Visit note: girder-welding integrator

The integrator wants a travelling cantilever with two six-axis welding arms hanging from it, so that both long seams of a girder are welded in one pass. The first goes into one customer's hall and others will follow. Plan for 24 a year. It is a middle-priced product.

The work:
- Girders are up to 7 m long and lie on fixed trestles. Their centre line is 1.85 m from the middle of our floor strip.
- The two seams are 400 to 700 mm apart and 0.9 to 1.4 m above the floor.
- Each arm carries 20 kg, with its centre of mass up to 100 mm ahead of the tool flange. The flange follows ISO 9409-1-80-6-M8.
- The wire tip must return within 0.5 mm, also while the other arm moves.
- Welding is at 200 A without a break, with 1.0 mm wire from 5 kg spools (S200).
- Travel between seams is at 0.5 m/s or faster.

The hall:
- We get a floor strip 1.2 m wide and 11.5 m long, and 4.6 m of headroom. Beyond the girders is a truck aisle, where nothing may stand on the floor.
- The concrete is uneven by up to 25 mm. The whole machine may weigh 5.5 t, and no piece may be longer than 4 m.
- Controller and welding supplies stand in the integrator's cabinets, on the side away from the girders. They give 200 V three-phase motor power and 24 V.
- There is fume, spatter and grinding dust. The hall works two shifts, and nobody will grease daily.

Safety and service:
- A runaway carriage must be caught even if the control fails.
- A knock on a torch must stop the machine.
- The integrator's fitters must be able to change an arm without teaching the programs again.

The designer's answer:

**What the girder asks of the arms**

I hang both arms from faces 3,315 mm above the floor. That puts each shoulder at 2,790 mm. With the torch upright, the wire tip lies 580 mm below the wrist centre. The lowest seam, with the frames jacked up fully, then needs about 1.35 m from shoulder to wrist. An upper arm of 790 mm and a forearm of 835 mm, offset by 250 mm, give 1.66 m.

The arms face each other across the girder, with their axes 1,312 and 2,414 mm from the track's centre. Their midpoint is 1,863 mm out, over the girder line. Setting them side by side along the track, at the same 1.1 m spacing, would need a beam head about 1.6 m wide. Facing each other, they fit under a beam 500 mm wide.

**Holding 19 kN m on a narrow strip**

I estimate 3,100 kg of moving mass: beam 950, column 1,200, carriage 450 and arms 500 kg. The overturning moment is (250 × 3.73 + 950 × 1.0 + 40 × 1.86) × 9.81, or 19 kN m.

On guides 800 mm apart this is a couple of 24 kN, against 15 kN of weight on each guide. The near guide carries 39 kN and the far one is pulled up with 9 kN. Guides 500 mm apart would raise that pull to 23 kN. I use the strip's width, and profile rails of size 35 that hold both ways, with four blocks on each.

The column is a 600 mm square tube with a 12 mm wall. Stiffness sets its size, because one arm must not disturb the other's seam. The peak shoulder torque of 2,940 N m tilts the column's top by ML/EI = 2.94 × 10⁶ × 2,988 / (210,000 × 1.6 × 10⁹). That moves the outer arm about 0.06 mm. A 300 mm tube of the same wall would let it move 0.5 mm, which is the whole allowance.

The beam is a welded box that tapers from 785 to 540 mm. Diaphragms stiffen it, and two 20 mm gussets support the head plate under its root.

**Seven metres of travel with little backlash**

A ball screw loses here. One 60 mm thick and 8 m long, simply supported, whirls near 110 rpm, but with a 40 mm lead it would have to turn at 750 rpm for 0.5 m/s. A rack has no such limit.

The pinion has module 3 and 34 teeth, and sits behind a 25:1 planetary reducer. At 3,000 rpm the carriage runs at 3,000/25/60 × π × 0.102 = 0.64 m/s. The 8 N m motor gives 8 × 25/0.051 = 3.9 kN, and I rate the drive at 3.5 kN. Accelerating 3.1 t at 1 m/s² takes 3.1 kN.

The drive stands on a swinging plate. Disc springs push it toward the rack, against a locked screw, which is set for 0.05 mm of backlash, so the springs do not load the teeth.

The working stroke is 7,800 mm. A switch trips 25 mm beyond it, and a buffer at each end begins 25 mm further on. The carriage brings ½ × 3,100 × 0.64² = 635 J, and the drive's 9 kN peak adds 450 J over the 50 mm stroke. The buffer takes 1,300 J.

**Six joints, each with its load**

J1 to J3 use hollow cycloidal reducers with their own main bearings, so the harness passes inside.

- J1 turns about a vertical axis, so gravity puts no torque on it. It is rated at 980 N m.
- J2 holds about (41 × 0.36 + 51 × 0.75 + 22 × 0.4) × 9.81 = 606 N m in the welding zone, against 1,176 N m rated. The motor alone could give 12 × 132 = 1,580 N m.
- J3 holds about (22 × 0.45 + 28 × 0.84 + 51 × 0.05) × 9.81 = 350 N m in the welding zone, with the forearm level and the torch upright, against 412 N m.
- J4 and J5 hold about 43 N m with the load 200 mm off their axes, against 60 and 52 N m.
- J6 gives 27 N m, enough for 20 kg at 130 mm to one side.

At J2's peak, with J1 turned to a diagonal of the base, the worst of its four M16 screws sees 2,940/(2 × 0.204) = 7.2 kN, plus 0.7 kN of the arm's weight.

**A wrist whose gears may have play**

J4 to J6 end in sealed strain wave units with under 1 arcmin of lost motion. At 580 mm this is 0.17 mm. The J6 motor sits in the forearm, and its drive turns the corner through an idler and a face gear with 0.2 mm of play. As the last stage, that pair would move the wire tip 0.2/40.5 × 68 = 0.34 mm. Ahead of a 31:1 stage it moves it 0.01 mm.

**Made for 24 machines a year**

Track, column and beam are welded mainly from S235 tube, flat bar, cut plate and folded sheet. Rail seats, column ends and arm pads are machined after welding, because welding distorts them. The track comes as five 2 m frames, which fit our mill. Rails and racks bridge the joints.

The arm bodies are sand cast, 48 of each a year, which is too few to pay for die-casting tools. Milling from solid would waste most of the block. The castings carry 3 mm of stock on machined faces. Base and turret are cast iron. The links from upper arm to wrist are aluminium A356, since J2 has to lift them.

Spur gears are hobbed in 16MnCr5 and carburised. The J6 face gear is milled in 42CrMo4 and induction hardened. Forearm covers are sintered in PA12, without tools. Motors, reducers, guides, belts, feeder and torches are bought.

**Current, wire and cables**

Supply cables enter through sleeves in the track's far side. They run in an energy chain 4,700 mm long to the carriage, rise inside the column and follow the beam.

Inside each arm, four 16 mm² leads carry the welding current at 200/64 = 3.1 A/mm². The hose pack has two of 25 mm², at 4 A/mm². It runs outside the forearm, where it can be changed. Only the wrist's thin wires cross J4 inside, and they twist over the forearm's length.

The wire is live back to the spool, so spool, case, conduit hose and feeder housing are plastics.

**Putting it up and changing an arm**

The frames are levelled on jack screws, anchored and grouted. Carriage, column and beam follow, bolted and pinned. Each arm is built, mastered on a stand that uses the two pin holes in its base, then bolted to its pad with four M16 screws. Hand holes in the beam open over the plugs. The forearm harness parts behind J4, so that its belt can be changed.

**Check against the brief**

- Seam zone: reach met, 1.35 of 1.66 m. Paths are to be tested, since the inner arm's wire conduit passes close to the column at high, wide-set seams.
- Girder length: met, with 7.8 m of travel.
- 20 kg at 100 mm: met in the welding zone. Stretched out level, J2 needs about 1.3 kN m. That is above its rating and below its peak, so the arm may pass through but not stay. J3 comes up to its rating there too.
- Tool flange: met, with six M8 holes on an 80 mm circle, a 50 mm pilot and an 8 mm pin hole.
- Return within 0.5 mm: to be tested.
- 200 A and 1.0 mm wire: spool and feeder fit; cable heating is to be tested.
- Travel speed: met, 0.64 m/s.
- Strip and headroom: met, 1,090 mm by 10,012 mm, and 4,155 mm high over the beam with the jacks fully up. The controller's zones must keep the raised outer arm below 4.6 m.
- Free aisle floor: met, all feet stand within 545 mm of the strip's middle.
- Uneven floor: met, the feet lift up to 35 mm.
- Mass: 4,585 kg by estimate, met. Longest rigid piece: the 3.28 m rail, met; the energy chain is longer, but folds.
- 200 V and 24 V supplies from the far side: met for motors, brakes and the arms' encoders. Missed for the travel encoder, which also needs 5 V and battery backup from the cabinets, and for the wire feeders, which need 42 V from the welding supplies. Before release, the travel encoder must get an encoder board and battery box of its own, like each arm's, and each feeder a speed controller that makes its 42 V from the 24 V. The model still lacks these additions. For the board and battery box, a place by the travel motor and the leads have to be worked out. For the speed controllers, it is their place and the way of the speed command, since all 19 pins of each arm's signal coupler are taken. The two 70 W feeders then add 2 × 70/24, or about 6 A, to the 6.5 A of the 13 brakes, so the rating of the cabinets' 24 V supply is to be checked.
- Fume, spatter and dust: to be tested. The wrist has no sealing grade, and the rack relies on brushes.
- No daily greasing: to be tested. Guides have oil reservoirs, and a lubricator feeds the rack through a felt pinion.
- Two shifts: not shown. The life of guides and reducers has to be worked out from their loads and the hall's weld cycle.
- Runaway: not yet shown. At 0.64 m/s and a push of 9 kN the buffer takes 1,085 of its 1,300 J, and a switch trips before it. The motor's rotor adds to that, and a failed control may drive it past 3,000 rpm. Both have to be worked out, and a larger buffer fitted if they exceed 1,300 J. The blow lands off the centre of mass, so its load on the guides is to be tested.
- Torch knock: a shock sensor opens the stop circuit; its trip load is to be tested.
- Arm change without teaching: to be tested on the pins.
- Price: not costed. The cost at 24 a year has to be worked out, and the integrator asked for a price limit.

Three more weak spots stay open. The hose pack wears fast at the ends of the wrist's range, so narrower limits for J5 and J6 or a fixed change interval must be set. Past 105° of J5 the cranked torch can meet the forearm, so the controller must bar that zone. The J6 gears reach 12 m/s at top speed and need a grease rated for it, or a slower J6, and a life test.

design.py (build123d, millimetres) builds the pieces and their assembly, and ends with product, the parts list, where each made piece names the folder of its shop programs. Part 1 of 6:

FILE: design.py
"""Travelling cantilever with two inverted six-axis welding arms: 13 servo axes."""

import math
from collections import defaultdict, namedtuple
from contextlib import contextmanager
from functools import cache

from build123d import *


X, Y, Z = Vector(1, 0, 0), Vector(0, 1, 0), Vector(0, 0, 1)
CUT, KEEP = Mode.SUBTRACT, Mode.INTERSECT


def polar(r, angle, centre=(0, 0)):
    return centre[0] + r * math.cos(math.radians(angle)), centre[1] + r * math.sin(math.radians(angle))


def bolt_circle(d, count, start=0.0, centre=(0, 0)):
    return [polar(d / 2, start + 360 * k / count, centre) for k in range(count)]


def grid(us, vs):
    return [(u, v) for u in us for v in vs]


def corners(us, vs):
    return [(us[0], vs[0]), (us[1], vs[0]), (us[1], vs[1]), (us[0], vs[1])]


def spaced(pitch, length):
    """Places at even steps, half a step from each end of a length that lies about 0."""
    count = round(length / pitch)
    return [pitch * (k - (count - 1) / 2) for k in range(count)]


def both(*values):
    return sorted(sign * v for v in values for sign in (-1, 1))


# ---- Standards. ISO 4762 screws: pitch, head, key, clearance hole (ISO 273), counterbore
Metric = namedtuple("Metric", "pitch head key hole sink")
M = {3: Metric(0.5, 5.5, 2.5, 3.4, 6.5), 4: Metric(0.7, 7, 3, 4.5, 7.5), 5: Metric(0.8, 8.5, 4, 5.5, 9.5), 6: Metric(1, 10, 5, 6.6, 11),
     8: Metric(1.25, 13, 6, 9, 15), 10: Metric(1.5, 16, 8, 11, 18), 12: Metric(1.75, 18, 10, 13.5, 20), 16: Metric(2, 24, 14, 17.5, 26)}
KEYWAY = {12: (4, 7.8), 14: (5, 9.3), 16: (5, 10.3), 22: (6, 13.8), 32: (10, 19.3)}  # DIN 6885 by bore: width, depth from the axis
WASHER = {5: (5.3, 10, 1), 6: (6.4, 12, 1.6), 8: (8.4, 16, 1.6)}  # ISO 7089
BALL_BEARING = {"688": (8, 16, 5), "6802": (15, 24, 5), "6903": (17, 30, 7), "6011": (55, 90, 18)}
PRESS, TIGHT, PLAY, LEAD_IN, STOCK = 0.04, 0.011, 0.04, 0.5, 3  # interference, the same on ground seats, spigot clearance, chamfer, machining stock on castings
WIDE_PLAY = 0.12  # of large spigots in milled registers
PRESSURE_ANGLE, BACKLASH = math.radians(20), 0.07  # the backlash is a share of the module, on each wheel
GLAND = 2.4  # room for an O-ring of 3 mm
# Every screw is set with thread locker, and the faces of gear rooms that have no O-ring with flange sealant

# ---- Track: x across, y along, z up
MODULE, MODULES, STROKE = 2000, range(-2, 3), 3900  # five frames, each of which fits the table of the mill
GAUGE, TUBE, TUBE_WALL, TUBE_R = 800, 150, 10, 16
CROSS, CROSS_WALL, CROSS_R, CROSS_YS = 80, 6, 10, (-700, 0, 700)
FOOT_W, FOOT_L, FOOT_T, FOOT_OUT, RIB_T, CLOSER_T = 250, 180, 15, 545, 10, 6
JACK_AT, JACK_L, ANCHORS = (-40, 31), 60, grid([-32], both(68))  # each frame is raised up to 35 mm and levelled on the locked screws in its feet, then anchored and grouted
STRIP_T, STRIP_L, GUIDE_STRIP_X, RACK_STRIP_X = 15, MODULE - 10, (-30, 30), (-35, 95)
TUBE_TOP = FOOT_T + TUBE
SEAT_Z = TUBE_TOP + STRIP_T
DATUM_H = 5  # the seats of rails and racks are milled after welding, and leave a shoulder for each to lie against
RAIL_W, RAIL_H, RAIL_GRIP, RAIL_PITCH, RAIL_L = 34, 29, 17, 80, 3280  # size 35 profile rail, ISO 12090
BLOCK_W, BLOCK_L, BLOCK_H, BLOCK_HOLES = 100, 112, 48, grid(both(41), both(31))
BLOCKS = grid(both(GAUGE / 2), both(220, 560))
RACK_MODULE, RACK_TEETH, RACK_SIZE, RACK_X, RACK_Y, RACK_SCREW_X, RACK_SCREW_PITCH = 3, 191, 29, -303, 500, -15, 100
RACK_L = RACK_TEETH * math.pi * RACK_MODULE  # rails and racks bridge the joints of the frames
SPLICE_HOLES, SPLICE_PINS, SPLICE_T = grid(both(105), both(30)), grid(both(40), [0]), 12
GUARD, GUARD_Z, GUARD_SCREW_Z, GUARD_YS = ((185, 26, 41, 29), (90, 28, -28), 3, 3, MODULE - 4), 115, 135, both(280, 840)
STOP_W, STOP_L, STOP_H, STOP_GRIP, STOP_X, STOP_HOLES, STOP_PIN, STRIKER_Y = 46, 116, 58, 40, 345, grid([3], both(22)), (3, 0), 678
STOP_REBATES = corners((13, STOP_W / 2), (0, 12)), corners((17, STOP_W / 2), (STOP_H - 8, STOP_H))  # they clear a fillet weld of 10 along the guide strip
BUFFER_L, BUFFER_STROKE = 195, 50  # takes the 640 J of the carriage at full speed, and the drive's push, with 20 kN
TRIP, OVERRUN = STROKE + 25, STROKE + 50  # beyond the stroke the switch comes over its dog, and then the striker meets its buffer
STOP_Y = OVERRUN + STRIKER_Y + STOP_L + BUFFER_L
SWITCH_AT, SWITCH_HOLES, CLIP_AT, CLIP_HOLE = (447, 440), grid([0], both(14)), (365, 440), (0, 10)  # overtravel switch
SWITCH_GAP, DOG_L = 3, 150  # the switch stays over its dog to the end of the buffer's stroke
ZERO_AT, ZERO_PARK = (60, 700), (110, 700)  # reference holes in carriage and track
CHAIN_X, CHAIN_Y, CHAIN_W, CHAIN_H, CHAIN_R = 215, 750, 104, 70, 220  # steel energy chain, whose upper run spans up to 4 m with 4 kg/m of cable
TROUGH = ((20, 112, 20), (90, 90), 3, 3, 2078)
TROUGH_YS, TROUGH_Z = (1710, 3790), FOOT_T + CROSS
CHAIN_L, CHAIN_PITCH = 4700, 100
CHAIN_END_Y, CHAIN_END_HOLES, TRUNK = CHAIN_Y - 50, grid(both(42), both(18)), 57  # TRUNK: the bundle's diameter
SUPPLY_Y, SUPPLY_Z, SUPPLY_PITCH, SUPPLY_ROWS, PORT_ENDS, PORT_WALL = 170, FOOT_T + CROSS / 2, 34, both(20), (-16, 19), 5  # supply panel
ENTRY_D, ENTRY_WALL, ENTRY_L, ENTRIES = 50, 2, TUBE + 6, grid((-460, -360, -260, -160), [65])  # sleeves that let the supply cables through the track's side
TRAY_Y, TRAY_W, TRAY_L, TRAY_T = SUPPLY_Y + 90, 720, 290, 3  # under the cables behind the panel
TRACK_EARTH, CARRIAGE_EARTH, EARTH_LUG, EARTH_WASHER = (8.5 * SUPPLY_PITCH, SUPPLY_ROWS[1]), (300, 560), 1.5, 0.8

# ---- Carriage and its drive
CARRIAGE_W, CARRIAGE_L, CARRIAGE_T, BLOCK_SEAT = 930, 1500, 35, 1
CARRIAGE_Z = SEAT_Z + BLOCK_H - BLOCK_SEAT
DECK_Z = CARRIAGE_Z + CARRIAGE_T
Gear = namedtuple("Gear", "module teeth width bore hub hub_length backlash", defaults=(0, 0, BACKLASH))
TRAVEL_PINION, TRAVEL_RATIO = Gear(RACK_MODULE, 34, 30, 32, 55 + TIGHT, 57), 25
DRIVE_AT, PINION_Z, CAP_RECESS = (RACK_X + RACK_MODULE * TRAVEL_PINION.teeth / 2, 550), SEAT_Z + 1, (46, 19)
SWING_T, HINGE_AT, HOLD_DOWNS, SPRING_Y, SWING_HALF = 20, (RACK_X - DRIVE_AT[0], -130), [(-45, 115), (25, 115)], 140, 74  # about the pinion; the hinge lies on the rack's pitch line
SWING_Z, SWING_SEAT, SWING_GAP = DECK_Z - BLOCK_SEAT, corners((-80, 142), (-170, 173)), 0.2  # its milled seat in the deck, and its play under the heads that hold it down
LANTERN_T, SUPPORT_RING_T = 16, 3  # the lantern carries the reducer, and a bearing close over the pinion's teeth
REDUCER_Z, PINION_BEARING_Z = SWING_Z + SWING_T + LANTERN_T, PINION_Z + TRAVEL_PINION.width + SUPPORT_RING_T
SPRING_BLOCK_X, SPRING_BLOCK_HOLES, DISC_STACK = SWING_HALF + 50, grid([0], (-57, -19, 19)), 14.5
DEPTH_STOP_Y = 102  # the springs draw the head of a locked screw in the swing plate against their block; it is set for 0.05 of backlash, so they don't load the teeth
FELT_PINION = Gear(RACK_MODULE, 28, 28, 12.2)  # fed by a lubricator through its axle, it oils the pinion, and this the rack
FELT_AT, FELT_Z = (0, -RACK_MODULE * (TRAVEL_PINION.teeth + FELT_PINION.teeth) / 2), PINION_Z + 1
BRUSHES, BRUSH_HOLES, BRUSH_T = grid([0], (FELT_AT[1] - 95, 95)), grid((-10, 4), [0]), 5  # they sweep the rack ahead of the pinion
GEARBOX_L, PINION_GUARD_T, PINION_GUARD_HOLES = 165, 5, [polar(71, 0), polar(71, 105), polar(71, 0, FELT_AT), polar(71, -105, FELT_AT)]
HOOD_AT, HOOD_W, HOOD_L, HOOD_H, HOOD_FOOT = (-198, 551), 320, 358, 540, 4
HOOD_HOLES = grid(both(130), both(190))

# ---- Column and beam
COLUMN, COLUMN_WALL, COLUMN_R, COLUMN_TOP = 600, 12, 32, 3280
FLANGE, FLANGE_T, BOLT_SINK = 700, 30, 17
COLUMN_Z, DRAINS, HEAD_VENTS = DECK_Z + FLANGE_T, grid(both(220), both(220)), grid((-700, 270), both(200))
SHELL = ((COLUMN / 2 - COLUMN_R, COLUMN - 2 * COLUMN_R, COLUMN / 2 - COLUMN_R), (90, 90), COLUMN_WALL, COLUMN_R - COLUMN_WALL, COLUMN_TOP - COLUMN_Z)
COLUMN_BOLTS = grid(both(325), both(100, 280)) + grid(both(100, 280), both(325))
COLUMN_PINS, HEAD_PINS = grid([0], both(325)), [(-770, 325), (230, -325)]  # foot, head, beam seat and arm pads are faced after welding, and pinned
DIAPHRAGM_ZS, RIB_YS, KNEE_YS, KNEE_T = (1000, 1700, 2400, 2900), both(40, 190), both(250), 20
CABLE_DOOR, RISER_X = (CHAIN_X, TROUGH_Z + TROUGH[2] + CHAIN_H / 2 + 2 * CHAIN_R, 80), 200  # x, z, diameter; where the cables rise
HAND_HOLE, HAND_SCREWS, BEAM_HANDS, TIP_HAND = 160, grid(both(82), both(82)), grid((-1695, -1312, -755, -135), [3632]), (-2460, 3515)  # at each tie and over each arm's plugs, on the +y side
MANHOLE, MANHOLE_SCREWS, MANHOLES = corners(both(190), both(200)), grid(both(208), (-200, 0, 200)), grid([30], (1260, 2660))  # on the +y side
TONGUE_L, TONGUE_T, TONGUE_YS, BAR_TOP = 175, 8, {"column": 190, "beam": 125}, 220
BEAM_TIP, BEAM_KINK, BEAM_ROOT, HEAD_TIP = -2605, -525, 375, -920
BEAM_Z, BEAM_TOP, BEAM_TIP_TOP, BEAM_W = 3335, 4120, 3875, 500
SOLE_T, ROOF_T, WEB_T, PANEL_T, BAFFLE_T, WEB_Y = 20, 15, 6, 5, 8, 229
HEAD_BOLTS = grid(range(-870, 331, 200), both(325))
BAFFLE_XS = (BEAM_TIP, -1860, HEAD_TIP, -300, BEAM_ROOT - BAFFLE_T)
ROOF_SLOPE = math.atan2(BEAM_TOP - BEAM_TIP_TOP, BEAM_KINK - BEAM_TIP)
PAD, PAD_T, PAD_BORE, PAD_VENTS, PAD_SHIFT = 500, 20, 220, grid(both(90), both(150)), {"A": 59, "B": -52}
SOCKET_PLATE_HOLES, SOCKET_PLATE_Z = grid(both(20), both(130)), 12
COUPLERS = {**dict(zip(("signal", "power 1", "power 2", "weld", "power 34", "power 56"), bolt_circle(104, 6))), "gas": (0, 0)}

# ---- Arm. Each link has its own frame, as if the arm stood upright: x forward
ARMS = {"A": (-2414, 0), "B": (-1312, 180)}  # J1 axis and heading
SHOULDER, UPPER_ARM, ELBOW_RISE, FOREARM, WRIST = (150, 525), 790, 250, 835, 100
SUPPLY_PORTS = {name: (SUPPLY_PITCH * (k - 8.5), SUPPLY_ROWS[k % 2])
                for k, name in enumerate(["overtravel", *(f"{name} {arm}" for arm in ARMS for name in COUPLERS), "travel power", "travel encoder"])}
LEAN, FOREARM_PITCH, WRIST_PITCH = -60.5, 15, 75
LIMITS = {1: (-170, 170), 2: (-100, 160), 3: (-88, 190), 4: (-200, 200), 5: (-140, 140), 6: (-270, 270)}  # J5, J6: with a hose pack fitted
# J3 is counted from the upper arm; counted from the horizontal, as the controller does, it covers -185 to 273 over J2's range
# These are the arm's own ranges. The controller's zones keep it off column, beam and the other arm: under the beam J2 ends near 125.
# They also keep the cranked torch and its hose off the forearm, which they can meet where J5 is past 105

BASE_H, BASE_DECK, BASE_BACK, BASE_FOOT, BASE_BOLTS = 232, 207, -137, 16, grid(both(140), both(148))
BASE_TOOLING, BASE_DRAINS = grid(both(92), both(160)), bolt_circle(270, 4, 45)
BASE_PINS = [(140, 112), (-140, -112)]  # they locate the arm on its pad, and on the mastering stand, whose gauge takes the tool flange
J1_STOP_HOLES = [polar(137, a) for a in both(7)]  # for a stop block, where the cell asks for one
PANEL_HOLES, CONNECTOR_T, SERVICE_AT, BATTERY_AT = grid(both(100), (32, 106, 180)), 4, (0, 125), (0, 62)
SERVICE_HOLES, BATTERY_HOLES = grid(both(42), both(16)), grid(both(48), [0])
BOARD_W, BOARD_H, BOARD_T, BOARD_Z, BOARD_GAP, BOARD_HOLES = 120, 70, 1.6, 112, 12, grid(both(55), both(30))
REGISTER, SPOT = 4, 2  # depth of a reducer's register and of a spot face

# Hollow cycloidal reducers with their own angular contact bearings
Reducer = namedtuple("Reducer", "outside start length spigot carrier waist bore case_m case_grip case_holes carrier_m carrier_holes o_ring ratio")
RV1 = Reducer(250, 6, 77, 199, 176, 166, 73, 10, 25, bolt_circle(225, 16, 101.25)[1:-1], 12, bolt_circle(142, 9, 20), (160, 3), 35.75)
RV2 = Reducer(250, 10, 67, 199, 176, 126, 56, 10, 25, bolt_circle(225, 16, 11.25), 12, bolt_circle(142, 12, 15), (160, 3), 79)
RV3 = Reducer(170, 11, 52, 144, 136, 126, 50, 6, 23, bolt_circle(156, 16, 11.25), 10, bolt_circle(104, 8, 90)[1:], (133, 1.5), 79)
J1_Z = BASE_H - REGISTER
TURRET_Z = J1_Z + RV1.length
J1_PINION, J1_WHEEL, J1_WHEEL_HOLES = Gear(2, 26, 18, 22), Gear(2, 86, 16, 84), bolt_circle(100, 6)
MOTOR_PINION, CRANK_WHEEL = Gear(1.5, 27, 18, 22), Gear(1.5, 45, 16, 16, 20, 5)
CRANK_GRIP, CRANK_KEY = 0.033, 18  # the crank wheel is warmed and pressed onto a seat 16 s6, which takes the reversing torque off its key
# The cranks of J2 and J3 take a hardened involute spline with teeth of full depth, ISO 53: 15 MPa on its flanks at J2's peak. The hob runs out in the neck behind it
SPLINE, SPLINE_NECK = Gear(1, 16, 18, 15.2, backlash=0.02), (13, 14, 2)  # the neck's diameter, length and corner radius
SPLINE_D = SPLINE.module * (SPLINE.teeth + 2)
J1_MOTOR_Y, CRANK = J1_PINION.teeth + J1_WHEEL.teeth, 0.75 * (MOTOR_PINION.teeth + CRANK_WHEEL.teeth)
# Pins in the carriers and under the lids of J2 and J3 keep each crank in line with the bearing of its shaft
CARRIER_PIN, J2_LID_PINS, ELBOW_LID_PINS, PIN_DEPTH = polar(CRANK, 67.5), [(0, -103)], [(0, 121), (150, -55)], 9
J2_CARRIER_PINS = [(-CARRIER_PIN[0], -CARRIER_PIN[1])]
MOTOR_SQUARE, MOTOR_SPIGOT, MOTOR_FLANGE, MOTOR_SHAFT, MOTOR_HOLES = 130, 110, 20, 36, bolt_circle(145, 4, 45)  # flange of frame 130
MOTOR_SEAT, J1_CASE_SEAT = 6 + GLAND, 5 + GLAND  # an O-ring lies under each spigot
LONG_MOTOR, SHORT_MOTOR, POWER_SOCKET, ENCODER_SOCKET, SOCKET_OUT = 222, 122, 42, 22, 74
J1_MOTOR_Z, J1_WHEEL_Z, J1_SEAL_Z = 368, 333, 356
J1_GREASE, CASE_GREASE, PLUG_L = [(0, 182, 345), (0, -155, 322)], [(66 * side, -30 * side, 18) for side in (-1, 1)], 8  # inlet and outlet of each gear room
ARM_IN, ARM_OUT, ARM_PARTING, ARM_FLOOR, ARM_CEILING = -156, -251, -182, -172, -232.5
SHOULDER_R, ARM_HALF, ELBOW_R, ARM_NECKS = 128, 72, 86, (205, 670)
J2_Y, J3_Y = ARM_IN + RV2.length, ARM_IN + RV3.length
HUB_R, HUB_RIM, HUB_FLOOR, HUB_BORE, LID_T, CASE_T = 118, 12, -69, 180, 12, 40
J2_LID_HOLES, CASE_DOWELS, TURRET_GROMMET = bolt_circle(206, 6), [(-58, 0), (58, 0)], (75, 415)
TURRET_TOOLING = [polar(138, a) for a in (40, 140, 240, 300)]
HOLDER_X, HOLDER_HOLES, HOLDER_T = (205, 595), grid((230, 578), both(42)), 5
SPOOL_X, SPOOL_CASE_R, SPOOL_CASE_H, SPOOL_BACK_T = 385, 122, 72, 3
SPOOL_LUGS, SPINDLE_HOLES = [polar(121, a) for a in (45, 135)] + [polar(114, 258)], grid(both(15), [0])
SPINDLE_COLLAR, SPOOL_W, SPINDLE_L, SPINDLE_POCKET, SPINDLE_FLOOR = 4, 55, 56, 26, 30
# The brake's pinned cup follows a spool of 52 to 55 and 2 mm of wear in the felt; its spring presses with 40 N, and is set by a self-locking nut
Spring = namedtuple("Spring", "wire outer active_coils free_length fitted_length")
BRAKE_SPRING, BRAKE_FELT_T, BRAKE_CUP_L, BRAKE_CUP_T, BRAKE_PIN = Spring(1.6, 16, 5, 27, 18), 3, 26, 3, (0, 19)
# The wire is live back to the spool: spool, case, conduit and the feeder's housing are plastics. It leaves the coil on a tangent, through a coupling in the spout
SPOUT_L, SPOUT_EYE, SPOOL_CASE_WALL, COUPLING_L, CONDUIT_D, WELD_WIRE = 150, (-90, 32), 3, 14, 10, 1.0

ELBOW_RIM, ELBOW_FLOOR, ELBOW_TOP, ELBOW_BARREL = 50, -88, 118, 84
ELBOW_OUTLINE = [(-90, -65), (205, -62), (205, 62), (236, 84), (228, ELBOW_TOP), (62, ELBOW_TOP), (50, 130), (-45, 130), (-90, 80)]
ELBOW_LID_HOLES = [(-81, -56), (-82, 74), (-40, 121), (42, 121), (130, 107), (215, 100), (0, -76)]
BOX_X, BOX_Z, BOX_H, BOX_HOLES = (70, 207), (-58, 88), 165, grid((80, 196), (-48, 78))
HOSE_PAD_X, HOSE_BRACKET_HOLES = 202, grid(both(14), [35])
# The wire feeder stands behind J4 on the elbow's equipment face, on a plate and four spacers. Its wire line passes beside the J4 housing
EQUIPMENT_Z, EQUIPMENT_HOLES, EQUIPMENT_SPOT, FEEDER_SPACER_L, FEEDER_PLATE_T = 125, grid((-30, 26), (-68, 16)), 22, 6, 8
FEEDER_AT, FEEDER_Z = (-12, 55), EQUIPMENT_Z + FEEDER_SPACER_L + FEEDER_PLATE_T
FEEDER_L, FEEDER_W, FEEDER_H, FEEDER_LID, FEEDER_FOOT, FEEDER_MOTOR = 180, 96, 135, 16, 12, (-22, 72)
FEEDER_HOLES, WIRE_LINE, ROLL_D, ROLL_OUT, ROLL_XS = grid((-75, 64), (-100, -20)), (73, 56), 37, 20, both(28)
FEEDER_TERMINAL, FEEDER_GAS, FEEDER_SOCKET, FEEDER_INLET = (52, -10, 78), (44, -10, 120), (70, -4, 112), (-FEEDER_L / 2 - COUPLING_L, *WIRE_LINE)
FEEDER_MOTOR_HOLES, FEEDER_LID_HOLES, FEEDER_GRIP = bolt_circle(94, 4, 45), grid(both(81.5), (8.5, 126.5)), 6
EURO_D, EURO_PITCH, EURO_COLLAR, EURO_L, PACK_PLUG_L, PACK_BLOCK = 33, 2, 6, 16, 130, 40  # Euro central connector, M33 x 2
# The hose pack runs outside the forearm into the torch's rear: an arch for J4 and J5, a saddle on the wrist, and a loop for J6
PACK_BORE, PACK_D, PACK_GLAND, PACK_PORTS = 21, 28.3, 14, {"weld": (-9, 0), "liner": (0, 0), "gas": (9, 0)}
EAR_SEAT, SADDLE_AT, SADDLE_L, SADDLE_W, SADDLE_FOOT, SADDLE_CAP_H, SADDLE_SCREWS, SADDLE_CAP_SCREWS = 57, (10, 100), 30, 50, 10, 20, both(8), both(20)
J4_BACK, J4_GUARD, J4_WEB, J4_SEAT, J4_FACE, J4_CAP_END, J4_R = 92, 136, 154, 166, 187, 225, 100
J4_GUARD_D, J4_BELT_ROOM, J4_RELIEF, J4_FLAT = 156, 134, 174, 92
J4_FOOT_T, J4_FOOT_SPOT, J4_FOOT_HOLES, J4_DOWELS = 16, 18, grid((78, 208), both(34)), [(78, 0), (208, 0)]
J4_TUBE_HOLES, J4_COVER_HOLES, J4_TUBE_BORE = bolt_circle(145, 4, 45), bolt_circle(174, 4, 45), 45
# Behind the J4 rear cover the forearm's harness parts from the arm's, so that tube and belt come off over its ends. About the J4 axis
PARTING_H, PLUG_PAIRS = 16, {"wrist power": 58, "wrist signal": 68}
FEEDER_LEAD_AT, FEEDER_GROMMET = (-40, -12), (20, 28, 3)  # the feeder's current, gas and control leads leave through the cover
BUSH_X, BUSH_T, BUSH_GRIP = 142, 10, 10  # a slit bush in the tube grips the forearm's harness

# The last stage of J4, J5 and J6 is a sealed hollow strain wave unit with its own crossed roller bearing and under 1 arcmin of lost motion
# z runs from the hub's face over the flange to the cover behind it
Wave = namedtuple("Wave", "outside hub neck flange length recess bore shaft shaft_span hub_m hub_holes flange_m flange_holes sunk ratio")
SW4 = Wave(170, 132, 28, 18, 46, 0, 52, 64, (-15.5, 44), 5, bolt_circle(120, 16, 11.25), 6, bolt_circle(158, 12, 15), 0, 50)
SW5 = Wave(110, 85, 16, 20, 42, 60, 29, 38, (4, 50.5), 4, bolt_circle(77, 16), 4, bolt_circle(102, 12, 15), 0, 80)
SW6 = Wave(115, 90, 4, 22, 35, 68, 29, 38, (4, 46.5), 4, bolt_circle(78, 12, 15), 4, bolt_circle(103, 12, 15), 10, 30)

# Each is driven by a servo motor of frame 60 through a belt HTD 5M, 9 wide, which is tensioned by sliding the motor's mount in its slots
Belt = namedtuple("Belt", "teeth length plane bore")  # teeth and bore of the driven pulley
BELTS = {4: Belt(48, 720, 147, SW4.bore), 5: Belt(36, 740, -116, 20), 6: Belt(30, 860, -130.5, 14)}
BELT_PITCH, BELT_W, BELT_T, MOTOR_TEETH, PULLEY_W, PULLEY_WEB, PULLEY_SCREW = 5, 9, 1.7, 30, 11, 5.5, (0, 13, 10)
GROOVE_DEPTH, GROOVE_R, GROOVE_FLANK, GROOVE_TIP_R = 2.2, 1.6, 7, 0.5  # groove HTD 5M, ISO 13050
SMALL_SQUARE, SMALL_SPIGOT, SMALL_FLANGE, SMALL_SHAFT, SMALL_L, SMALL_HOLES = 60, 50, 7, 30, 122, bolt_circle(70, 4, 45)  # flange of frame 60
SMALL_SOCKETS, SMALL_SOCKET_OUT, MOUNT_T, TENSIONING = (32, 58), 36, 6, 3


def belt_span(n):
    free, step = BELTS[n].length - BELT_PITCH * (BELTS[n].teeth + MOTOR_TEETH) / 2, BELT_PITCH * (BELTS[n].teeth - MOTOR_TEETH) / (2 * math.pi)
    return (free + math.sqrt(free ** 2 - 8 * step ** 2)) / 4


def pulley_d(teeth):
    return round(teeth * BELT_PITCH / math.pi - 1.14, 2)


J4_MOTOR_X, J4_MOTOR_Y, WRIST_MOTOR_Y, WRIST_MOTOR_Z = 132, 6, -101, 12
J4_MOTOR_Z = round(ELBOW_RISE - math.sqrt(belt_span(4) ** 2 - J4_MOTOR_Y ** 2), 2)
WRIST_MOTORS = {n: (round(FOREARM - math.sqrt(belt_span(n) ** 2 - WRIST_MOTOR_Z ** 2), 2), WRIST_MOTOR_Z) for n in (5, 6)}
J4_PAD, J4_PAD_D, J4_PAD_Y, J4_MOUNT_FOOT, J4_MOUNT_HOLES = (164, J4_MOTOR_Z), 48, -82, 10, grid([173], [J4_MOTOR_Z + z for z in both(14)])
MOUNT_HOLES, LEDGE_X = grid(both(16), [z - WRIST_MOTOR_Z for z in both(55)]), (445, 584)

# Forearm skin: x, far side, near side, half height
FOREARM_ROWS = [(226, -68, 66, 68), (278, -90, 65, 71), (330, -115, 64, 73), (378, -139, 63, 75), (425, -152, 62, 77), (575, -152, 62, 78)]
CHEEK_ROW, SPLIT_Y, COVER_WALL, COVER_SEAMS = FOREARM_ROWS[-1][1:], -110, 3, [row[0] for row in FOREARM_ROWS[-2:]]
FOREARM_END, CHEEK_Y, NOSE_R, CROSS_BEADS = 600, -64, 72, [(360, -130, 63, 74), FOREARM_ROWS[-2]]
CROSS_X, CROSS_RIB, WINDOW_BASES, WINDOW_HALF = 280, (148, 8, 50), (231, 328), 43  # where the root's ribs cross; their length, width and slant
DOOR_X, TONGUE_X, BAND = 331, 342, 21  # where the covers begin, and the tip of the band that runs along them
HUB_CAP_X, HUB_CAP_RISE, OVAL_X, OVAL_RADII, OVAL_Y = 749, 10, 868, (33, 45), -170
FOREARM_SPIGOT, FOREARM_HOLES, ROOT_WALL, ROOT_BORE = 80, bolt_circle(94, 10, 18), 15, 56
# Only the wrist's thin wires cross J4 inside: they lie loose in a braid along the axis, and twist over the whole forearm. A bulkhead parts the open root from the drive room
BULKHEAD_X, BULKHEAD_BORE, SLEEVE_FLANGE, SLEEVE_EYE = (330, 338), 36, (52, 4), 13
CHEEK_HOLES, CHEEK_DOWELS, CHEEK_SEAT_X = grid((-40, 10), both(70)) + grid([44], both(30)), grid([-15], both(70)), 608
DOOR_HOLES, MOTOR_COVER_HOLES = grid([410], both(70)), grid((445, 555), both(70.5))
WRIST_COVER_HOLES, HUB_CAP_HOLES = grid((640, 755), both(70.5)), [polar(64.5, a, (FOREARM, 0)) for a in (*both(58), *both(108))]
HATCH_X, HATCH_HALF, HATCH_HOLES = (662, 752), 46, grid((669, 745), both(39))
CHEEK_WAY, CHEEK_WAY_D, BOOT_D, BOOT_T, BOOT_HOLES = (-8, -22), 48, 69, 2, bolt_circle(59, 4, 45)  # a boot shuts the forearm off from the arc
BOOT_SENSOR = (3, (13, 8))

Crown = namedtuple("Crown", "teeth inner outer")
J6_CROWN, CROSS_GEAR, IDLER = Crown(54, 40, 45.5), Gear(1.5, 28, 11, 12), Gear(1.5, 17, 15, 0)
PINION_R, CROWN_TIP, CROWN_ROOT = 0.75 * IDLER.teeth, 1.25, 1.75
CROWN_PLAY, END_RELIEF, TIP_RELIEF = 0.1, 0.03, 0.012  # a side; the flanks are crowned both ways, so that the idler bears on their middle
J6_SHIM = 0.3  # picked from 0.1 to 0.5 to set the depth of mesh
IDLER_X, IDLER_SPAN = 0.75 * (CROSS_GEAR.teeth + IDLER.teeth), IDLER.width + 2
J5_Y, WRIST_HUB_T, WRIST_HUB_D, QUILL_END, WRIST_R, WRIST_BACK, WRIST_RIM, J6_X = -62, 8, 115, 57, 63, 36, 76, 88
WRIST_SIDE, J5_SEAT_Y, J6_SEAT_X, J6_PITCH_X = J5_Y + WRIST_HUB_T, J5_Y - SW5.neck, J6_X - SW6.neck - SW6.flange, IDLER_X + PINION_R
WRIST_FLOOR, WRIST_SEAL, WRIST_GREASE = J6_PITCH_X - 2.75, (25, 32, 4), [(57, 7 * side, (WRIST_R - 1) * side) for side in (-1, 1)]
WRIST_BOSS_X, WRIST_WELL, WRIST_WELL_X, J6_TUBE_BORE, J6_RING_HUB = 26, 50, 33, 21, 46  # the well takes the end of the J6 unit's input shaft
WRIST_HOLES, WRIST_DOWELS, WRIST_SEAT_Y = SW5.hub_holes[2:7] + SW5.hub_holes[10:15], [polar(46, a) for a in both(160)], -40
TOOL_HOLES, TOOL_PIN, TOOL_PILOT = bolt_circle(80, 6), polar(40, 90), 50  # ISO 9409-1-80-6-M8
SENSOR_X, SENSOR_NOSE, ADAPTER_X, BRACKET_X, BRACKET_T, BRACKET_W, BRACKET_END = 110, 162, 182, 202, 16, 60, 328
ADAPTER_HOLES, ADAPTER_PINS, TORCH_OFFSET, TORCH_D, CLAMP_L, CLAMP_HOLES = bolt_circle(44, 4, 45), bolt_circle(44, 2), 117, 40, 30, both(25)
TORCH_TOP, TORCH_BLOCK, TORCH_KNEE, TORCH_BEND, TORCH_NOSE = 188, 280, 455, 24, 106

# Folded strips: legs, turns, thickness, inner radius, width
TIE_BRIDGE, BRIDGE_HOLES = ((26, 14, 30), (90, -90), 2, 2, 14), (6, 16)
BASE_BRIDGE = ((46, 56), (90,), 2, 2, 14)
HOSE_BRACKET = ((28, 48), (62,), 4, 4, 50)
HOOD_WALL = ((HOOD_W - 6, HOOD_L - 4), (90,), 2, 2, HOOD_H - HOOD_FOOT - 2)
CHAIN_BRACKET_H = CABLE_DOOR[1] - CHAIN_H / 2 - DECK_Z
CHAIN_BRACKET = ((56, CHAIN_BRACKET_H - 24, 88), (90, -90), 6, 6, 110)
CHAIN_BRACKET_Y, CHAIN_BRACKET_HOLES = CHAIN_Y - 168, grid((12, 32), both(32))
# Tie bridges: where the foot begins, and the way the tongue points
BRIDGES = {"base": ((61, 0), 180), "turret": ((SHOULDER[0] - 40, SHOULDER[1]), 180), "arm": ((340, 34), 0), "deck": ((90, 536), 180),
           "elbow": (polar(62, 22.5), 50), "forearm": ((506, -30), 0)}
FOREARM_FLOOR, FOREARM_PAD = 54, 40


# ================================================================ features

def on_x(x, spots):
    return [Vector(x, u, v) for u, v in spots]


def on_y(y, spots):
    return [Vector(u, y, v) for u, v in spots]


def on_z(z, spots):
    return [Vector(u, v, z) for u, v in spots]


def about(centre, spots):
    return [(centre[0] + u, centre[1] + v) for u, v in spots]


def repeated(centres, spots):
    return [p for centre in centres for p in about(centre, spots)]


def facing(origin, way, x=None):
    return Plane(origin=origin, z_dir=way, x_dir=x or (Y if abs(way.X) > 0.9 else X))


def side_plane(y):
    """Sketch plane with the coordinates (x, z); it faces -y."""
    return Plane.XZ.offset(-y)


def outline(points, radius=0.0):
    with BuildSketch() as sketch:
        Polygon(*(points if sum(a[0] * b[1] - a[1] * b[0] for a, b in zip(points, points[1:] + points[:1])) > 0 else points[::-1]), align=None)
        if radius:
            fillet(sketch.vertices(), radius)
    return sketch.sketch


def octagon(across, corner):
    a, b = across / 2, across / 2 - corner
    return [(a, -b), (a, b), (b, a), (-b, a), (-a, b), (-a, -b), (-b, -a), (b, -a)]


def prism(points, depth, plane=Plane.XY, radius=0.0, draft=0.0, mode=Mode.ADD):
    return extrude(plane * outline(points, radius), depth, taper=draft, mode=mode)


def slab(xs, ys, zs, radius=0.0, draft=0.0, mode=Mode.ADD):
    return prism(corners(xs, ys), zs[1] - zs[0], Plane.XY.offset(zs[0]), radius, draft, mode)


def turned(profile, plane=Plane.XY, mode=Mode.ADD):
    """Revolves (diameter, z) points about the plane's normal."""
    return revolve(plane * (Plane.XZ * outline([(d / 2, z) for d, z in profile])), Axis(plane.origin, plane.z_dir), mode=mode)


def round_bar(d, start, end, plane=Plane.XY, mode=Mode.ADD):
    return turned(corners((0, d), (start, end)), plane, mode)


def lump(points, near, far, radius, edge, draft=2.0):
    """A cast mass with an (x, z) outline, drafted both ways from the parting y = 0, its edges rounded."""
    with BuildPart() as mass:
        for y in (near, far):
            prism(points, -y, Plane.XZ, radius, draft)
        levels = mass.edges().group_by(Axis.Y)
        fillet(levels[0] + levels[-1], edge)
    return mass.part


def steps(start, *rounds, inside=False):
    """(diameter, z) points of a stepped round from z = start; rounds are (diameter, end). Every free edge gets a lead-in."""
    points, way = [], -1 if inside else 1
    for k, (d, end) in enumerate(rounds):
        free = [d and not (0 <= j < len(rounds) and way * (d - rounds[j][0]) < 4 * LEAD_IN) for j in (k - 1, k + 1)]
        points += [(d - way * 2 * LEAD_IN, start), (d, start + LEAD_IN)] if free[0] else [(d, start)]
        points += [(d, end - LEAD_IN), (d - way * 2 * LEAD_IN, end)] if free[1] else [(d, end)]
        start = end
    return points


def stepped(outside, inside=(), start=0):
    return steps(start, *outside) + steps(start, *(inside or [(0, outside[-1][1])]), inside=True)[::-1]


def drill(points, way, d, depth, above=0.0):
    """Holes into a face that looks along way."""
    with Locations(*[Location(facing(p + way * above, way)) for p in points]):
        Cylinder(d / 2, depth + above, align=(Align.CENTER, Align.CENTER, Align.MAX), mode=CUT)


def tap(points, way, m, depth):
    """Blind threads, drilled three pitches deeper."""
    drill(points, way, m, depth)
    drill(points, way, round(m - M[m].pitch + 0.001, 1), depth + 3 * M[m].pitch)


def counterbore(seats, way, m, grip, above):
    drill(seats, way, M[m].hole, grip)
    drill(seats, way, M[m].sink, 0, above)


def seat(point, way, d, depth):
    """A bored seat with a lead-in."""
    turned([(0, -depth), (d, -depth), (d, -LEAD_IN), (d + 2 * LEAD_IN, 0), (0, 0)], facing(point, way), CUT)


def tension_slots(points, way, along, m, depth):
    with BuildSketch(*[facing(p, way, along) for p in points]) as slots:
        SlotCenterToCenter(2 * TENSIONING, M[m].hole)
    extrude(slots.sketch, -depth, mode=CUT)


def outward(mouth, axis):
    return axis * math.copysign(1, axis.dot(Vector(mouth)))


def grease_ports(mouths, axis, m, depth):
    for mouth in mouths:
        drill([Vector(mouth)], outward(mouth, axis), m, PLUG_L + 2, 1)
        drill([Vector(mouth)], outward(mouth, axis), round(m - M[m].pitch + 0.001, 1), depth)


def keyway(bore, start, end):
    slab((0, KEYWAY[bore][1]), both(KEYWAY[bore][0] / 2), (start, end), mode=CUT)


def key_floor(bore):
    return KEYWAY[bore][1] - 0.3 - min(KEYWAY[bore][0], 8)


def key_on(bore, middle, length, mode=CUT):
    """A parallel key on the +x side of a shaft along z, or its seat."""
    with BuildSketch(Plane.YZ.offset(key_floor(bore))) as slot:
        with Locations((0, middle)):
            SlotOverall(length, KEYWAY[bore][0], rotation=90)
    extrude(slot.sketch, min(KEYWAY[bore][0], 8), mode=mode)


def folded(legs, turns, thickness, radius, width):
    """A folded strip, symmetric about y = 0; its first leg runs along x with its underside on z = 0."""
    here, heading, sides = Vector(0, 0), 0, ([], [])
    for leg, turn in zip(legs, (*turns, 0)):
        ahead, up = X.rotate(Axis.Z, heading), Y.rotate(Axis.Z, heading)
        centre = here + ahead * leg + up * (radius + thickness if turn > 0 else -radius)
        for edges, start in zip(sides, (here, here + up * thickness)):
            edges.append(Edge.make_line(start, start + ahead * leg))
            if turn:
                edges.append(Edge.make_three_point_arc(*(centre + (start + ahead * leg - centre).rotate(Axis.Z, turn * k) for k in (0, 0.5, 1))))
        here, heading = sides[0][-1] @ 1, heading + turn
    ends = [Edge.make_line(sides[0][k] @ t, sides[1][k] @ t) for k, t in ((0, 0), (-1, 1))]
    extrude(Plane.XZ * Face(Wire(sides[0] + sides[1] + ends)), width / 2, both=True)


def bridge_holes(name):
    foot, angle = BRIDGES[name]
    return [polar(s, angle, foot) for s in BRIDGE_HOLES]


def half_tooth(gear, r):
    """Half the angle that an involute tooth spans at the radius r, and its pressure angle there, in radians."""
    pressure = math.acos(min(1, gear.module * gear.teeth / 2 * math.cos(PRESSURE_ANGLE) / r))
    return (math.pi / 2 - gear.backlash) / gear.teeth + math.tan(PRESSURE_ANGLE) - PRESSURE_ANGLE - math.tan(pressure) + pressure, pressure


def spur_teeth(gear, start=0.0, dedendum=1.25, addendum=1.0, mode=Mode.ADD):
    """The toothed rim; a tooth stands on +x."""
    pitch = gear.module * gear.teeth / 2
    root, tip = pitch - dedendum * gear.module, pitch + addendum * gear.module
    foot = max(root + 0.1, pitch * math.cos(PRESSURE_ANGLE))
    rising = [Vector(polar(r, -math.degrees(half_tooth(gear, r)[0]))) for r in (root, foot, pitch, tip)]
    falling = [Vector(p.X, -p.Y) for p in rising[::-1]]
    tooth = [Edge.make_line(*rising[:2]), Edge.make_three_point_arc(*rising[1:]), Edge.make_line(rising[3], falling[0]), Edge.make_three_point_arc(*falling[:3]),
             Edge.make_line(*falling[2:]), Edge.make_line(falling[3], rising[0].rotate(Axis.Z, 360 / gear.teeth))]
    rim = Wire([edge.rotate(Axis.Z, k * 360 / gear.teeth) for k in range(gear.teeth) for edge in tooth])
    extrude(Pos(0, 0, start) * Face(rim), gear.width, dir=Z, clean=False, mode=mode)


def gear_blank(gear, recess=None, toothed=True):
    """The turned blank, or the body under the teeth."""
    length, rim = gear.width + gear.hub_length, gear.module * (gear.teeth + (2 if toothed else -3))
    hub = [(gear.hub, gear.width), *steps(gear.width, (gear.hub, length))[2:]] * bool(gear.hub)
    return [(rim, 0), (rim, gear.width), *hub, *steps(0, *[recess] * bool(recess), (gear.bore, length), inside=True)[::-1]]


def spur_gear(gear, recess=None):
    length = gear.width + gear.hub_length
    with BuildPart() as wheel:
        spur_teeth(gear)
        if gear.hub:
            turned(gear_blank(gear, recess, toothed=False))
        turned([(0, 0), *steps(0, *[recess] * bool(recess), (gear.bore, length), inside=True), (0, length)], mode=CUT)
        if gear.bore in KEYWAY:
            keyway(gear.bore, 0, length)
    return wheel.part


def crown_flank(crown, x, r):
    """Half the width of a face gear's gap, x from its axis and r from the idler's: the envelope of the idler's involute, with play and relief."""
    ratio, along = IDLER.teeth / crown.teeth, x
    for _ in range(4):
        rolling = along * ratio
        angle, pressure = half_tooth(IDLER, rolling)
        aside = (r - rolling) / math.tan(pressure)
        turn = (aside / (rolling * math.cos(pressure) ** 2) - angle) * ratio
        along = (x - aside * math.sin(turn)) / math.cos(turn)
    off_middle = lambda value, low, high: ((2 * value - low - high) / (high - low)) ** 2
    relief = END_RELIEF * off_middle(x, crown.inner, crown.outer) + TIP_RELIEF * off_middle(r, PINION_R - CROWN_TIP, PINION_R + IDLER.module)
    return aside * math.cos(turn) - along * math.sin(turn) + CROWN_PLAY + relief


def crown_section(crown, x, pitch_z):
    flank = [(crown_flank(crown, x, PINION_R - z), pitch_z + z) for z in (-IDLER.module, 0, CROWN_TIP + 0.2)]
    other, floor = [(-y, z) for y, z in flank[::-1]], pitch_z - CROWN_ROOT
    with BuildSketch(Plane.YZ.offset(x)) as section:
        with BuildLine():
            ThreePointArc(*flank)
            Line(flank[-1], other[0])
            ThreePointArc(*other)
            Polyline(other[-1], (other[-1][0], floor), (flank[0][0], floor), flank[0])
        make_face()
    return section.sketch


def crown_teeth(crown, pitch_z):
    """Cuts the gaps of a face gear whose teeth point along +z; a gap lies on +x."""
    start, step = crown.inner - 0.3, (crown.outer - crown.inner + 0.6) / 4
    gap = loft([crown_section(crown, start + k * step, pitch_z) for k in range(5)], mode=Mode.PRIVATE)
    with PolarLocations(0, crown.teeth):
        add(gap, mode=CUT)


def plate(points, thickness, holes=(), radius=0.0):
    """A flat plate on z = 0; holes are (diameter, places)."""
    with BuildPart() as flat:
        prism(points, thickness, radius=radius)
        for d, spots in holes:
            drill(on_z(thickness, spots), Z, d, thickness)
    return flat.part


def lathe_piece(profile):
    with BuildPart() as piece:
        turned(profile)
    return piece.part


# ================================================================ track

STOP_SEATS = grid([STOP_X - GAUGE / 2], both(STOP_Y - MODULES[-1] * MODULE))


def make_long_tube():
    """Its inner side looks to -x."""
    with BuildPart() as tube:
        for inset, mode in ((0, Mode.ADD), (TUBE_WALL, CUT)):
            prism(corners(*[both(TUBE / 2 - inset)] * 2), MODULE, side_plane(MODULE / 2), TUBE_R - inset, mode=mode)
        drill(on_x(TUBE / 2, grid(GUARD_YS, [GUARD_SCREW_Z - FOOT_T - TUBE / 2])), X, 6, TUBE_WALL)
        for d, spots in ((12, SPLICE_HOLES), (10, SPLICE_PINS)):
            drill(on_x(-TUBE / 2, [(y - math.copysign(MODULE / 2, y), z) for y, z in spots]), -X, d, TUBE_WALL)
        drill(on_z(TUBE / 2, repeated(STOP_SEATS, [*STOP_HOLES, STOP_PIN])), Z, 12, TUBE_WALL)
    return tube.part


def make_entry_tube():
    with BuildPart() as tube:
        add(make_long_tube())
        drill(on_x(TUBE / 2, about((0, -FOOT_T - TUBE / 2), ENTRIES)), X, ENTRY_D + 0.4, TUBE)
    return tube.part


def make_entry_sleeve():
    return lathe_piece(corners((ENTRY_D - 2 * ENTRY_WALL, ENTRY_D), both(ENTRY_L / 2)))


def make_cross_tube():
    with BuildPart() as tube:
        for inset, mode in ((0, Mode.ADD), (CROSS_WALL, CUT)):
            prism(corners(*[both(CROSS / 2 - inset)] * 2), GAUGE - TUBE, Plane.YZ.offset((TUBE - GAUGE) / 2), CROSS_R - inset, mode=mode)
        drill(on_z(CROSS / 2, about((CHAIN_X, 0), CHAIN_END_HOLES)), Z, 6, CROSS_WALL)
        drill([Vector(ZERO_AT[0], 0, CROSS / 2)], Z, 12, CROSS_WALL)  # vent, and reference hole for the zero pin
    return tube.part


def make_foot_plate():
    return plate(corners((-FOOT_W, 0), both(FOOT_L / 2)), FOOT_T, [(18, ANCHORS), (16, [JACK_AT])], 12)  # for two M16 floor anchors


def make_foot_rib():
    return plate([(14, 0), (68, 0), (68, 24), (14, 95), (0, 95), (0, 16)], RIB_T)


def make_closing_plate():
    return plate(corners(*[both(TUBE / 2 - 4)] * 2), CLOSER_T, radius=TUBE_R - 4)


def make_splice_plate():
    return plate(corners(both(135), both(52)), SPLICE_T, [(M[12].hole, SPLICE_HOLES), (10, SPLICE_PINS)], 8)


def seat_strip(xs, shoulder, holes=()):
    with BuildPart() as strip:
        add(plate(corners(xs, both(STRIP_L / 2)), STRIP_T, [(8, [*grid([0], spaced(RAIL_PITCH, MODULE)), *holes])]))
        slab(shoulder, both(STRIP_L / 2), (STRIP_T, STRIP_T + DATUM_H))
    return strip.part


def make_guide_strip():
    return seat_strip(GUIDE_STRIP_X, (GUIDE_STRIP_X[0], -RAIL_W / 2))


def make_rack_strip():
    pitch_line = GAUGE / 2 + RACK_X
    return seat_strip(RACK_STRIP_X, (RAIL_W / 2, pitch_line + RACK_MODULE - RACK_SIZE), grid([pitch_line + RACK_SCREW_X], spaced(RACK_SCREW_PITCH, MODULE)))


def make_switch_dog():
    return plate(corners(both(10), both(DOG_L / 2)), STRIP_T, radius=3)

def make_rack():
    """The pitch line is the y axis; both ends stop in the middle of a gap."""
    pitch, lean = math.pi * RACK_MODULE, math.tan(math.radians(20))
    flank = [(x, pitch / 4 + x * lean) for x in (-1.25 * RACK_MODULE, RACK_MODULE)]
    edge = [(x, (k + side) * pitch - RACK_L / 2 + (-half if side else half)) for k in range(RACK_TEETH) for side in (0, 1) for x, half in (flank[::-1] if side else flank)]
    back, end = RACK_MODULE - RACK_SIZE, RACK_L / 2 - 0.1
    return plate([(back, -end), (flank[0][0], -end), *edge, (flank[0][0], end), (back, end)], RACK_SIZE, [(M[8].hole, grid([RACK_SCREW_X], spaced(RACK_SCREW_PITCH, RACK_L)))])


def rail_section(gap=0.0):
    half = [(RAIL_W / 2, -gap), (RAIL_W / 2, 9), (12, 13), (12, 17), (RAIL_W / 2, 21), (RAIL_W / 2, 26), (14, RAIL_H + gap)]
    return [(x + gap, z) for x, z in half] + [(-x - gap, z) for x, z in half[::-1]]


def make_guide_rail():
    with BuildPart() as rail:
        prism(rail_section(), RAIL_L - 0.1, side_plane(RAIL_L / 2 - 0.05))
        counterbore(on_z(RAIL_GRIP, grid([0], spaced(RAIL_PITCH, RAIL_L))), Z, 8, RAIL_GRIP, RAIL_H)
    return rail.part


def make_guide_block():
    half = [(35, 7.5), (35, 30), (BLOCK_W / 2, 34), (BLOCK_W / 2, BLOCK_H)]
    with BuildPart() as block:
        prism(half + [(-x, z) for x, z in half[::-1]], 80, side_plane(40))
        slab(both(34), both(BLOCK_L / 2), (7.5, BLOCK_H - 2))  # end caps with wipers
        slab(both(33), (-BLOCK_L / 2 - 18, 0), (8.5, BLOCK_H - 3))  # oil reservoir, which wets the raceways
        prism(rail_section(0.05), 2 * BLOCK_L, side_plane(BLOCK_L), mode=CUT)
        drill(on_z(BLOCK_H, BLOCK_HOLES), Z, 10, 18)
    return block.part


def make_rail_guard():
    with BuildPart() as guard:
        folded(*GUARD)
        drill(on_z(0, grid([GUARD_SCREW_Z - GUARD_Z], GUARD_YS)), -Z, M[6].hole, GUARD[2])
    return guard.part


def make_stop_block():
    """Tapped for a buffer at both ends: it serves at either end of the track."""
    with BuildPart() as block:
        slab(both(STOP_W / 2), both(STOP_L / 2), (0, STOP_H))
        for rebate in STOP_REBATES:
            prism(rebate, STOP_L, side_plane(STOP_L / 2), mode=CUT)
        counterbore(on_z(STOP_GRIP, STOP_HOLES), Z, 12, STOP_GRIP, STOP_H)
        drill(on_z(STOP_H, [STOP_PIN]), Z, 12, STOP_H)
        for way in (Y, -Y):
            tap([way * STOP_L / 2 + Z * STOP_H / 2], way, 16, 18)
    return block.part


def make_buffer():
    return lathe_piece(stepped([(16, 0), (45, BUFFER_L - BUFFER_STROKE - 12), (14, BUFFER_L - 12), (36, BUFFER_L)], start=-14))


TROUGH_HOLES = [(CHAIN_END_Y - TROUGH_YS[0] + v, 62 + u) for u, v in CHAIN_END_HOLES]


def make_chain_trough():
    with BuildPart() as trough:
        folded(*TROUGH)
        drill(on_x(26, TROUGH_HOLES), X, M[6].hole, TROUGH[2])
    return trough.part


def make_supply_panel():
    return plate(corners(both((GAUGE - TUBE) / 2), both(CROSS / 2)), PORT_WALL, [(23.5, SUPPLY_PORTS.values()), (M[8].hole, [TRACK_EARTH])])


def make_cable_tray():
    return plate(corners(both(TRAY_W / 2), (0, TRAY_L)), TRAY_T, radius=5)


def make_energy_chain():
    """From the fixed end's origin out along +y, round the bend and back."""
    bend = (CHAIN_L - math.pi * CHAIN_R) / 2
    joints = [Pos(0, y, CHAIN_H / 2 + z) for y in range(CHAIN_PITCH, int(bend), CHAIN_PITCH) for z in (0, 2 * CHAIN_R)]
    joints += [Pos(0, bend, CHAIN_H / 2 + CHAIN_R) * Rot(angle, 0, 0) * Pos(0, 0, -CHAIN_R) for angle in range(0, 181, 30)]
    with BuildPart() as chain:
        with BuildSketch(*(Plane.YZ.offset(x) for x in (4.2 - CHAIN_W / 2, CHAIN_W / 2 - 12.2))):
            for r, mode in ((CHAIN_R + CHAIN_H / 2 - 0.2, Mode.ADD), (CHAIN_R - CHAIN_H / 2 + 0.2, CUT)):
                with Locations((0, CHAIN_H / 2 + CHAIN_R)):
                    SlotCenterToCenter(2 * bend, 2 * r, mode=mode)
            add(outline(corners((31, CHAIN_L), (0, 3 * CHAIN_R))), mode=KEEP)
        extrude(amount=8)
        with Locations(*joints), Locations(*((0, 0, z) for z in both(CHAIN_H / 2 - 3.5))):
            Box(CHAIN_W - 20, 22, 4)
        with Locations(*joints), Locations(*((x, CHAIN_PITCH / 2, 0) for x in both(CHAIN_W / 2 - 4))):
            Box(6, 3, CHAIN_H + 20, mode=CUT)
        drill(on_x(CHAIN_W / 2, grid([41], (CHAIN_H / 2, CHAIN_H / 2 + 2 * CHAIN_R))), X, 16.2, CHAIN_W)
    return chain.part


def make_chain_end():
    """End link of the energy chain, with the strain relief that grips the bundle."""
    with BuildPart() as end:
        slab(both(CHAIN_W / 2), both(30), (0, 6))
        slab(both(CHAIN_W / 2), both(10), (0, CHAIN_H))
        for x in (-CHAIN_W / 2, CHAIN_W / 2 - 4):
            prism(corners((-30, 50), (0, CHAIN_H)), 4, Plane.YZ.offset(x), 20)
        for side in (-1, 1):  # studs for the first link's eyes
            round_bar(16, CHAIN_W / 2 - 5, CHAIN_W / 2, facing((0, 41, CHAIN_H / 2), X * side))
        round_bar(TRUNK + 1, -20, 20, facing((0, 0, CHAIN_H / 2), Y), CUT)
        drill(on_z(6, CHAIN_END_HOLES), Z, M[6].hole, 6)
    return end.part


# ================================================================ carriage and travel drive

HINGE_SHAFT = stepped([(20 + PRESS, CARRIAGE_T - 5), (25 - PLAY, CARRIAGE_T - 5 + SWING_T + SWING_GAP), (38, CARRIAGE_T + SWING_T + 3)])
HOLD_DOWN = stepped([(18, SWING_T + SWING_GAP), (36, SWING_T + 6)], [(12.5, SWING_T + 6)])
SPRING_PLUNGER = stepped([(10 - 0.1, DISC_STACK + 12), (19, DISC_STACK + 20)])
ZERO_BUSH = stepped([(24 + PRESS, 30), (30, 35)], [(16, 35)])
ZERO_PIN = stepped([(12 - PLAY, 30), (16, 220)])  # bright bar 16 h9
END_CAP = stepped([(44, 6)], [(12.5, 6)])
LANTERN_END = PINION_BEARING_Z - 1 - SWING_Z - SWING_T
LANTERN = stepped([(106, -SWING_T), (MOTOR_SPIGOT - WIDE_PLAY, 0), (160, LANTERN_T)], [(90, LANTERN_END + 19), (82, LANTERN_T - 11), (MOTOR_SPIGOT, LANTERN_T)], LANTERN_END)
STRIKERS = grid([STOP_X], both(STRIKER_Y))
CARRIAGE_PINS = COLUMN_PINS + repeated(STRIKERS, [STOP_PIN])


def make_carriage_plate():
    with BuildPart() as deck:
        prism([(math.copysign(CARRIAGE_W / 2 - 50, x) + x, math.copysign(CARRIAGE_L / 2 - 50, y) + y) for x, y in octagon(100, 25)], CARRIAGE_T)
        drill(on_z(CARRIAGE_T, [DRIVE_AT]), Z, 124, CARRIAGE_T)
        drill(on_z(CARRIAGE_T, [SWITCH_AT]), Z, 18, CARRIAGE_T)
        for x, y in BLOCKS:
            slab((x - 52, x + 52), (y - 46, y + 46), (0, BLOCK_SEAT), 5, mode=CUT)
            counterbore(on_z(CARRIAGE_T - 11, about((x, y), BLOCK_HOLES)), Z, 10, CARRIAGE_T, 11)
        prism(about(DRIVE_AT, SWING_SEAT), -BLOCK_SEAT, Plane.XY.offset(CARRIAGE_T), 6, mode=CUT)
        drill(on_z(CARRIAGE_T, COLUMN_BOLTS), Z, 16, CARRIAGE_T)
        drill(on_z(CARRIAGE_T, CARRIAGE_PINS), Z, 12, CARRIAGE_T)
        drill(on_z(CARRIAGE_T, about(DRIVE_AT, [HINGE_AT])), Z, 20, CARRIAGE_T)
        drill(on_z(CARRIAGE_T, [ZERO_AT]), Z, 24, CARRIAGE_T)
        drill(on_z(CARRIAGE_T, [ZERO_PARK]), Z, 12.2, CARRIAGE_T)
        drill(on_z(CARRIAGE_T, about(DRIVE_AT, HOLD_DOWNS)), Z, 12, CARRIAGE_T)
        drill(on_z(CARRIAGE_T, DRAINS), Z, 7, CARRIAGE_T)  # drains under the column
        tap(on_z(CARRIAGE_T, about(DRIVE_AT, about((SPRING_BLOCK_X, SPRING_Y), SPRING_BLOCK_HOLES))), Z, 8, 18)
        tap(on_z(CARRIAGE_T, about(HOOD_AT, HOOD_HOLES) + [(CHAIN_X + v, CHAIN_BRACKET_Y + u) for u, v in CHAIN_BRACKET_HOLES]), Z, 6, 14)
        tap(on_z(0, repeated(STRIKERS, STOP_HOLES)), -Z, 12, 19)
        tap(on_z(0, about(SWITCH_AT, SWITCH_HOLES)), -Z, 4, 10)
        tap(on_z(0, about(DRIVE_AT, PINION_GUARD_HOLES + repeated(BRUSHES, BRUSH_HOLES))), -Z, 5, 10)
        drill(on_z(0, about(DRIVE_AT, [FELT_AT])), -Z, 10, CARRIAGE_T)
        tap(on_z(CARRIAGE_T, bridge_holes("deck") + about(CLIP_AT, [CLIP_HOLE])), Z, 4, 8)
        tap(on_z(CARRIAGE_T, [CARRIAGE_EARTH]), Z, 8, 18)
    return deck.part


def make_swing_plate():
    with BuildPart() as swing:
        add(plate(corners(both(SWING_HALF), both(165)), SWING_T, [(8, MOTOR_HOLES), (25, [HINGE_AT]), (22, [*HOLD_DOWNS, FELT_AT])], 6))
        seat((0, 0, SWING_T), Z, MOTOR_SPIGOT, SWING_T)
        drill([Vector(SWING_HALF, SPRING_Y, SWING_T / 2 + 1)], X, 10.2, 18)
        tap([Vector(SWING_HALF, DEPTH_STOP_Y, SWING_T / 2 + 1)], X, 10, 22)
    return swing.part


def make_hinge_shaft():
    return lathe_piece(HINGE_SHAFT)


def make_hold_down_sleeve():
    return lathe_piece(HOLD_DOWN)


def make_spring_block():
    with BuildPart() as block:
        slab(both(12.5), (-68, 30), (0, 30))
        drill(on_z(30, SPRING_BLOCK_HOLES), Z, M[8].hole, 30)
        drill([Vector(12.5, 0, SWING_T / 2 + 1)], X, 10, 25)
        drill([Vector(12.5, DEPTH_STOP_Y - SPRING_Y, SWING_T / 2 + 1)], X, M[10].hole, 25)
    return block.part


def make_spring_plunger():
    return lathe_piece(SPRING_PLUNGER)


def make_disc_springs():
    """Twelve discs in series, as fitted."""
    ridges = [(20 if k % 2 else 17, DISC_STACK * k / 12) for k in range(13)]
    return lathe_piece([(10.2, 0), *ridges, (10.2, DISC_STACK)])


def make_zero_bush():
    return lathe_piece(ZERO_BUSH)


def make_zero_pin():
    """Parked beside its bush, through which it reaches the track's reference hole."""
    return lathe_piece(ZERO_PIN)


def make_travel_pinion():
    return spur_gear(TRAVEL_PINION, CAP_RECESS)


def make_pinion_lantern():
    with BuildPart() as lantern:
        turned(LANTERN)
        drill(on_z(LANTERN_T, MOTOR_HOLES), Z, M[8].hole, LANTERN_T)
    return lantern.part


def make_support_ring():
    return lathe_piece(corners((55.2, 68), (0, SUPPORT_RING_T)))


def make_pinion_cap():
    return lathe_piece(END_CAP)


def make_pinion_guard():
    """Hangs under the carriage, close round the pinion and the felt pinion, and is open only to the rack"""
    with BuildPart() as guard:
        for width, depth, mode in ((160, PINION_GUARD_T, Mode.ADD), (120, 52, Mode.ADD), (114, 49, CUT)):
            with BuildSketch() as plan:
                SlotCenterPoint((0, FELT_AT[1] / 2), FELT_AT, width)
            extrude(plan.sketch, -depth, mode=mode)
        slab((-70, HINGE_AT[0] + 2 * RACK_MODULE), (FELT_AT[1] - 70, 70), (-60, -8), mode=CUT)
        drill(on_z(0, PINION_GUARD_HOLES), Z, M[5].hole, PINION_GUARD_T)
    return guard.part


def make_felt_pinion():
    return spur_gear(FELT_PINION)


def make_felt_pinion_axle():
    """Hangs from z = 0; the oil comes down its bore and leaves sideways into the felt."""
    low = FELT_Z - CARRIAGE_Z - 0.1
    with BuildPart() as axle:
        turned(stepped([(30, low), (12, low + FELT_PINION.width + 0.2), (30, 0), (10, 14)], start=low - 2))
        drill([Vector(0, 0, 14)], Z, 4, 4 - low)
        drill([Vector(6, 0, low + FELT_PINION.width / 2)], X, 3, 12)
    return axle.part
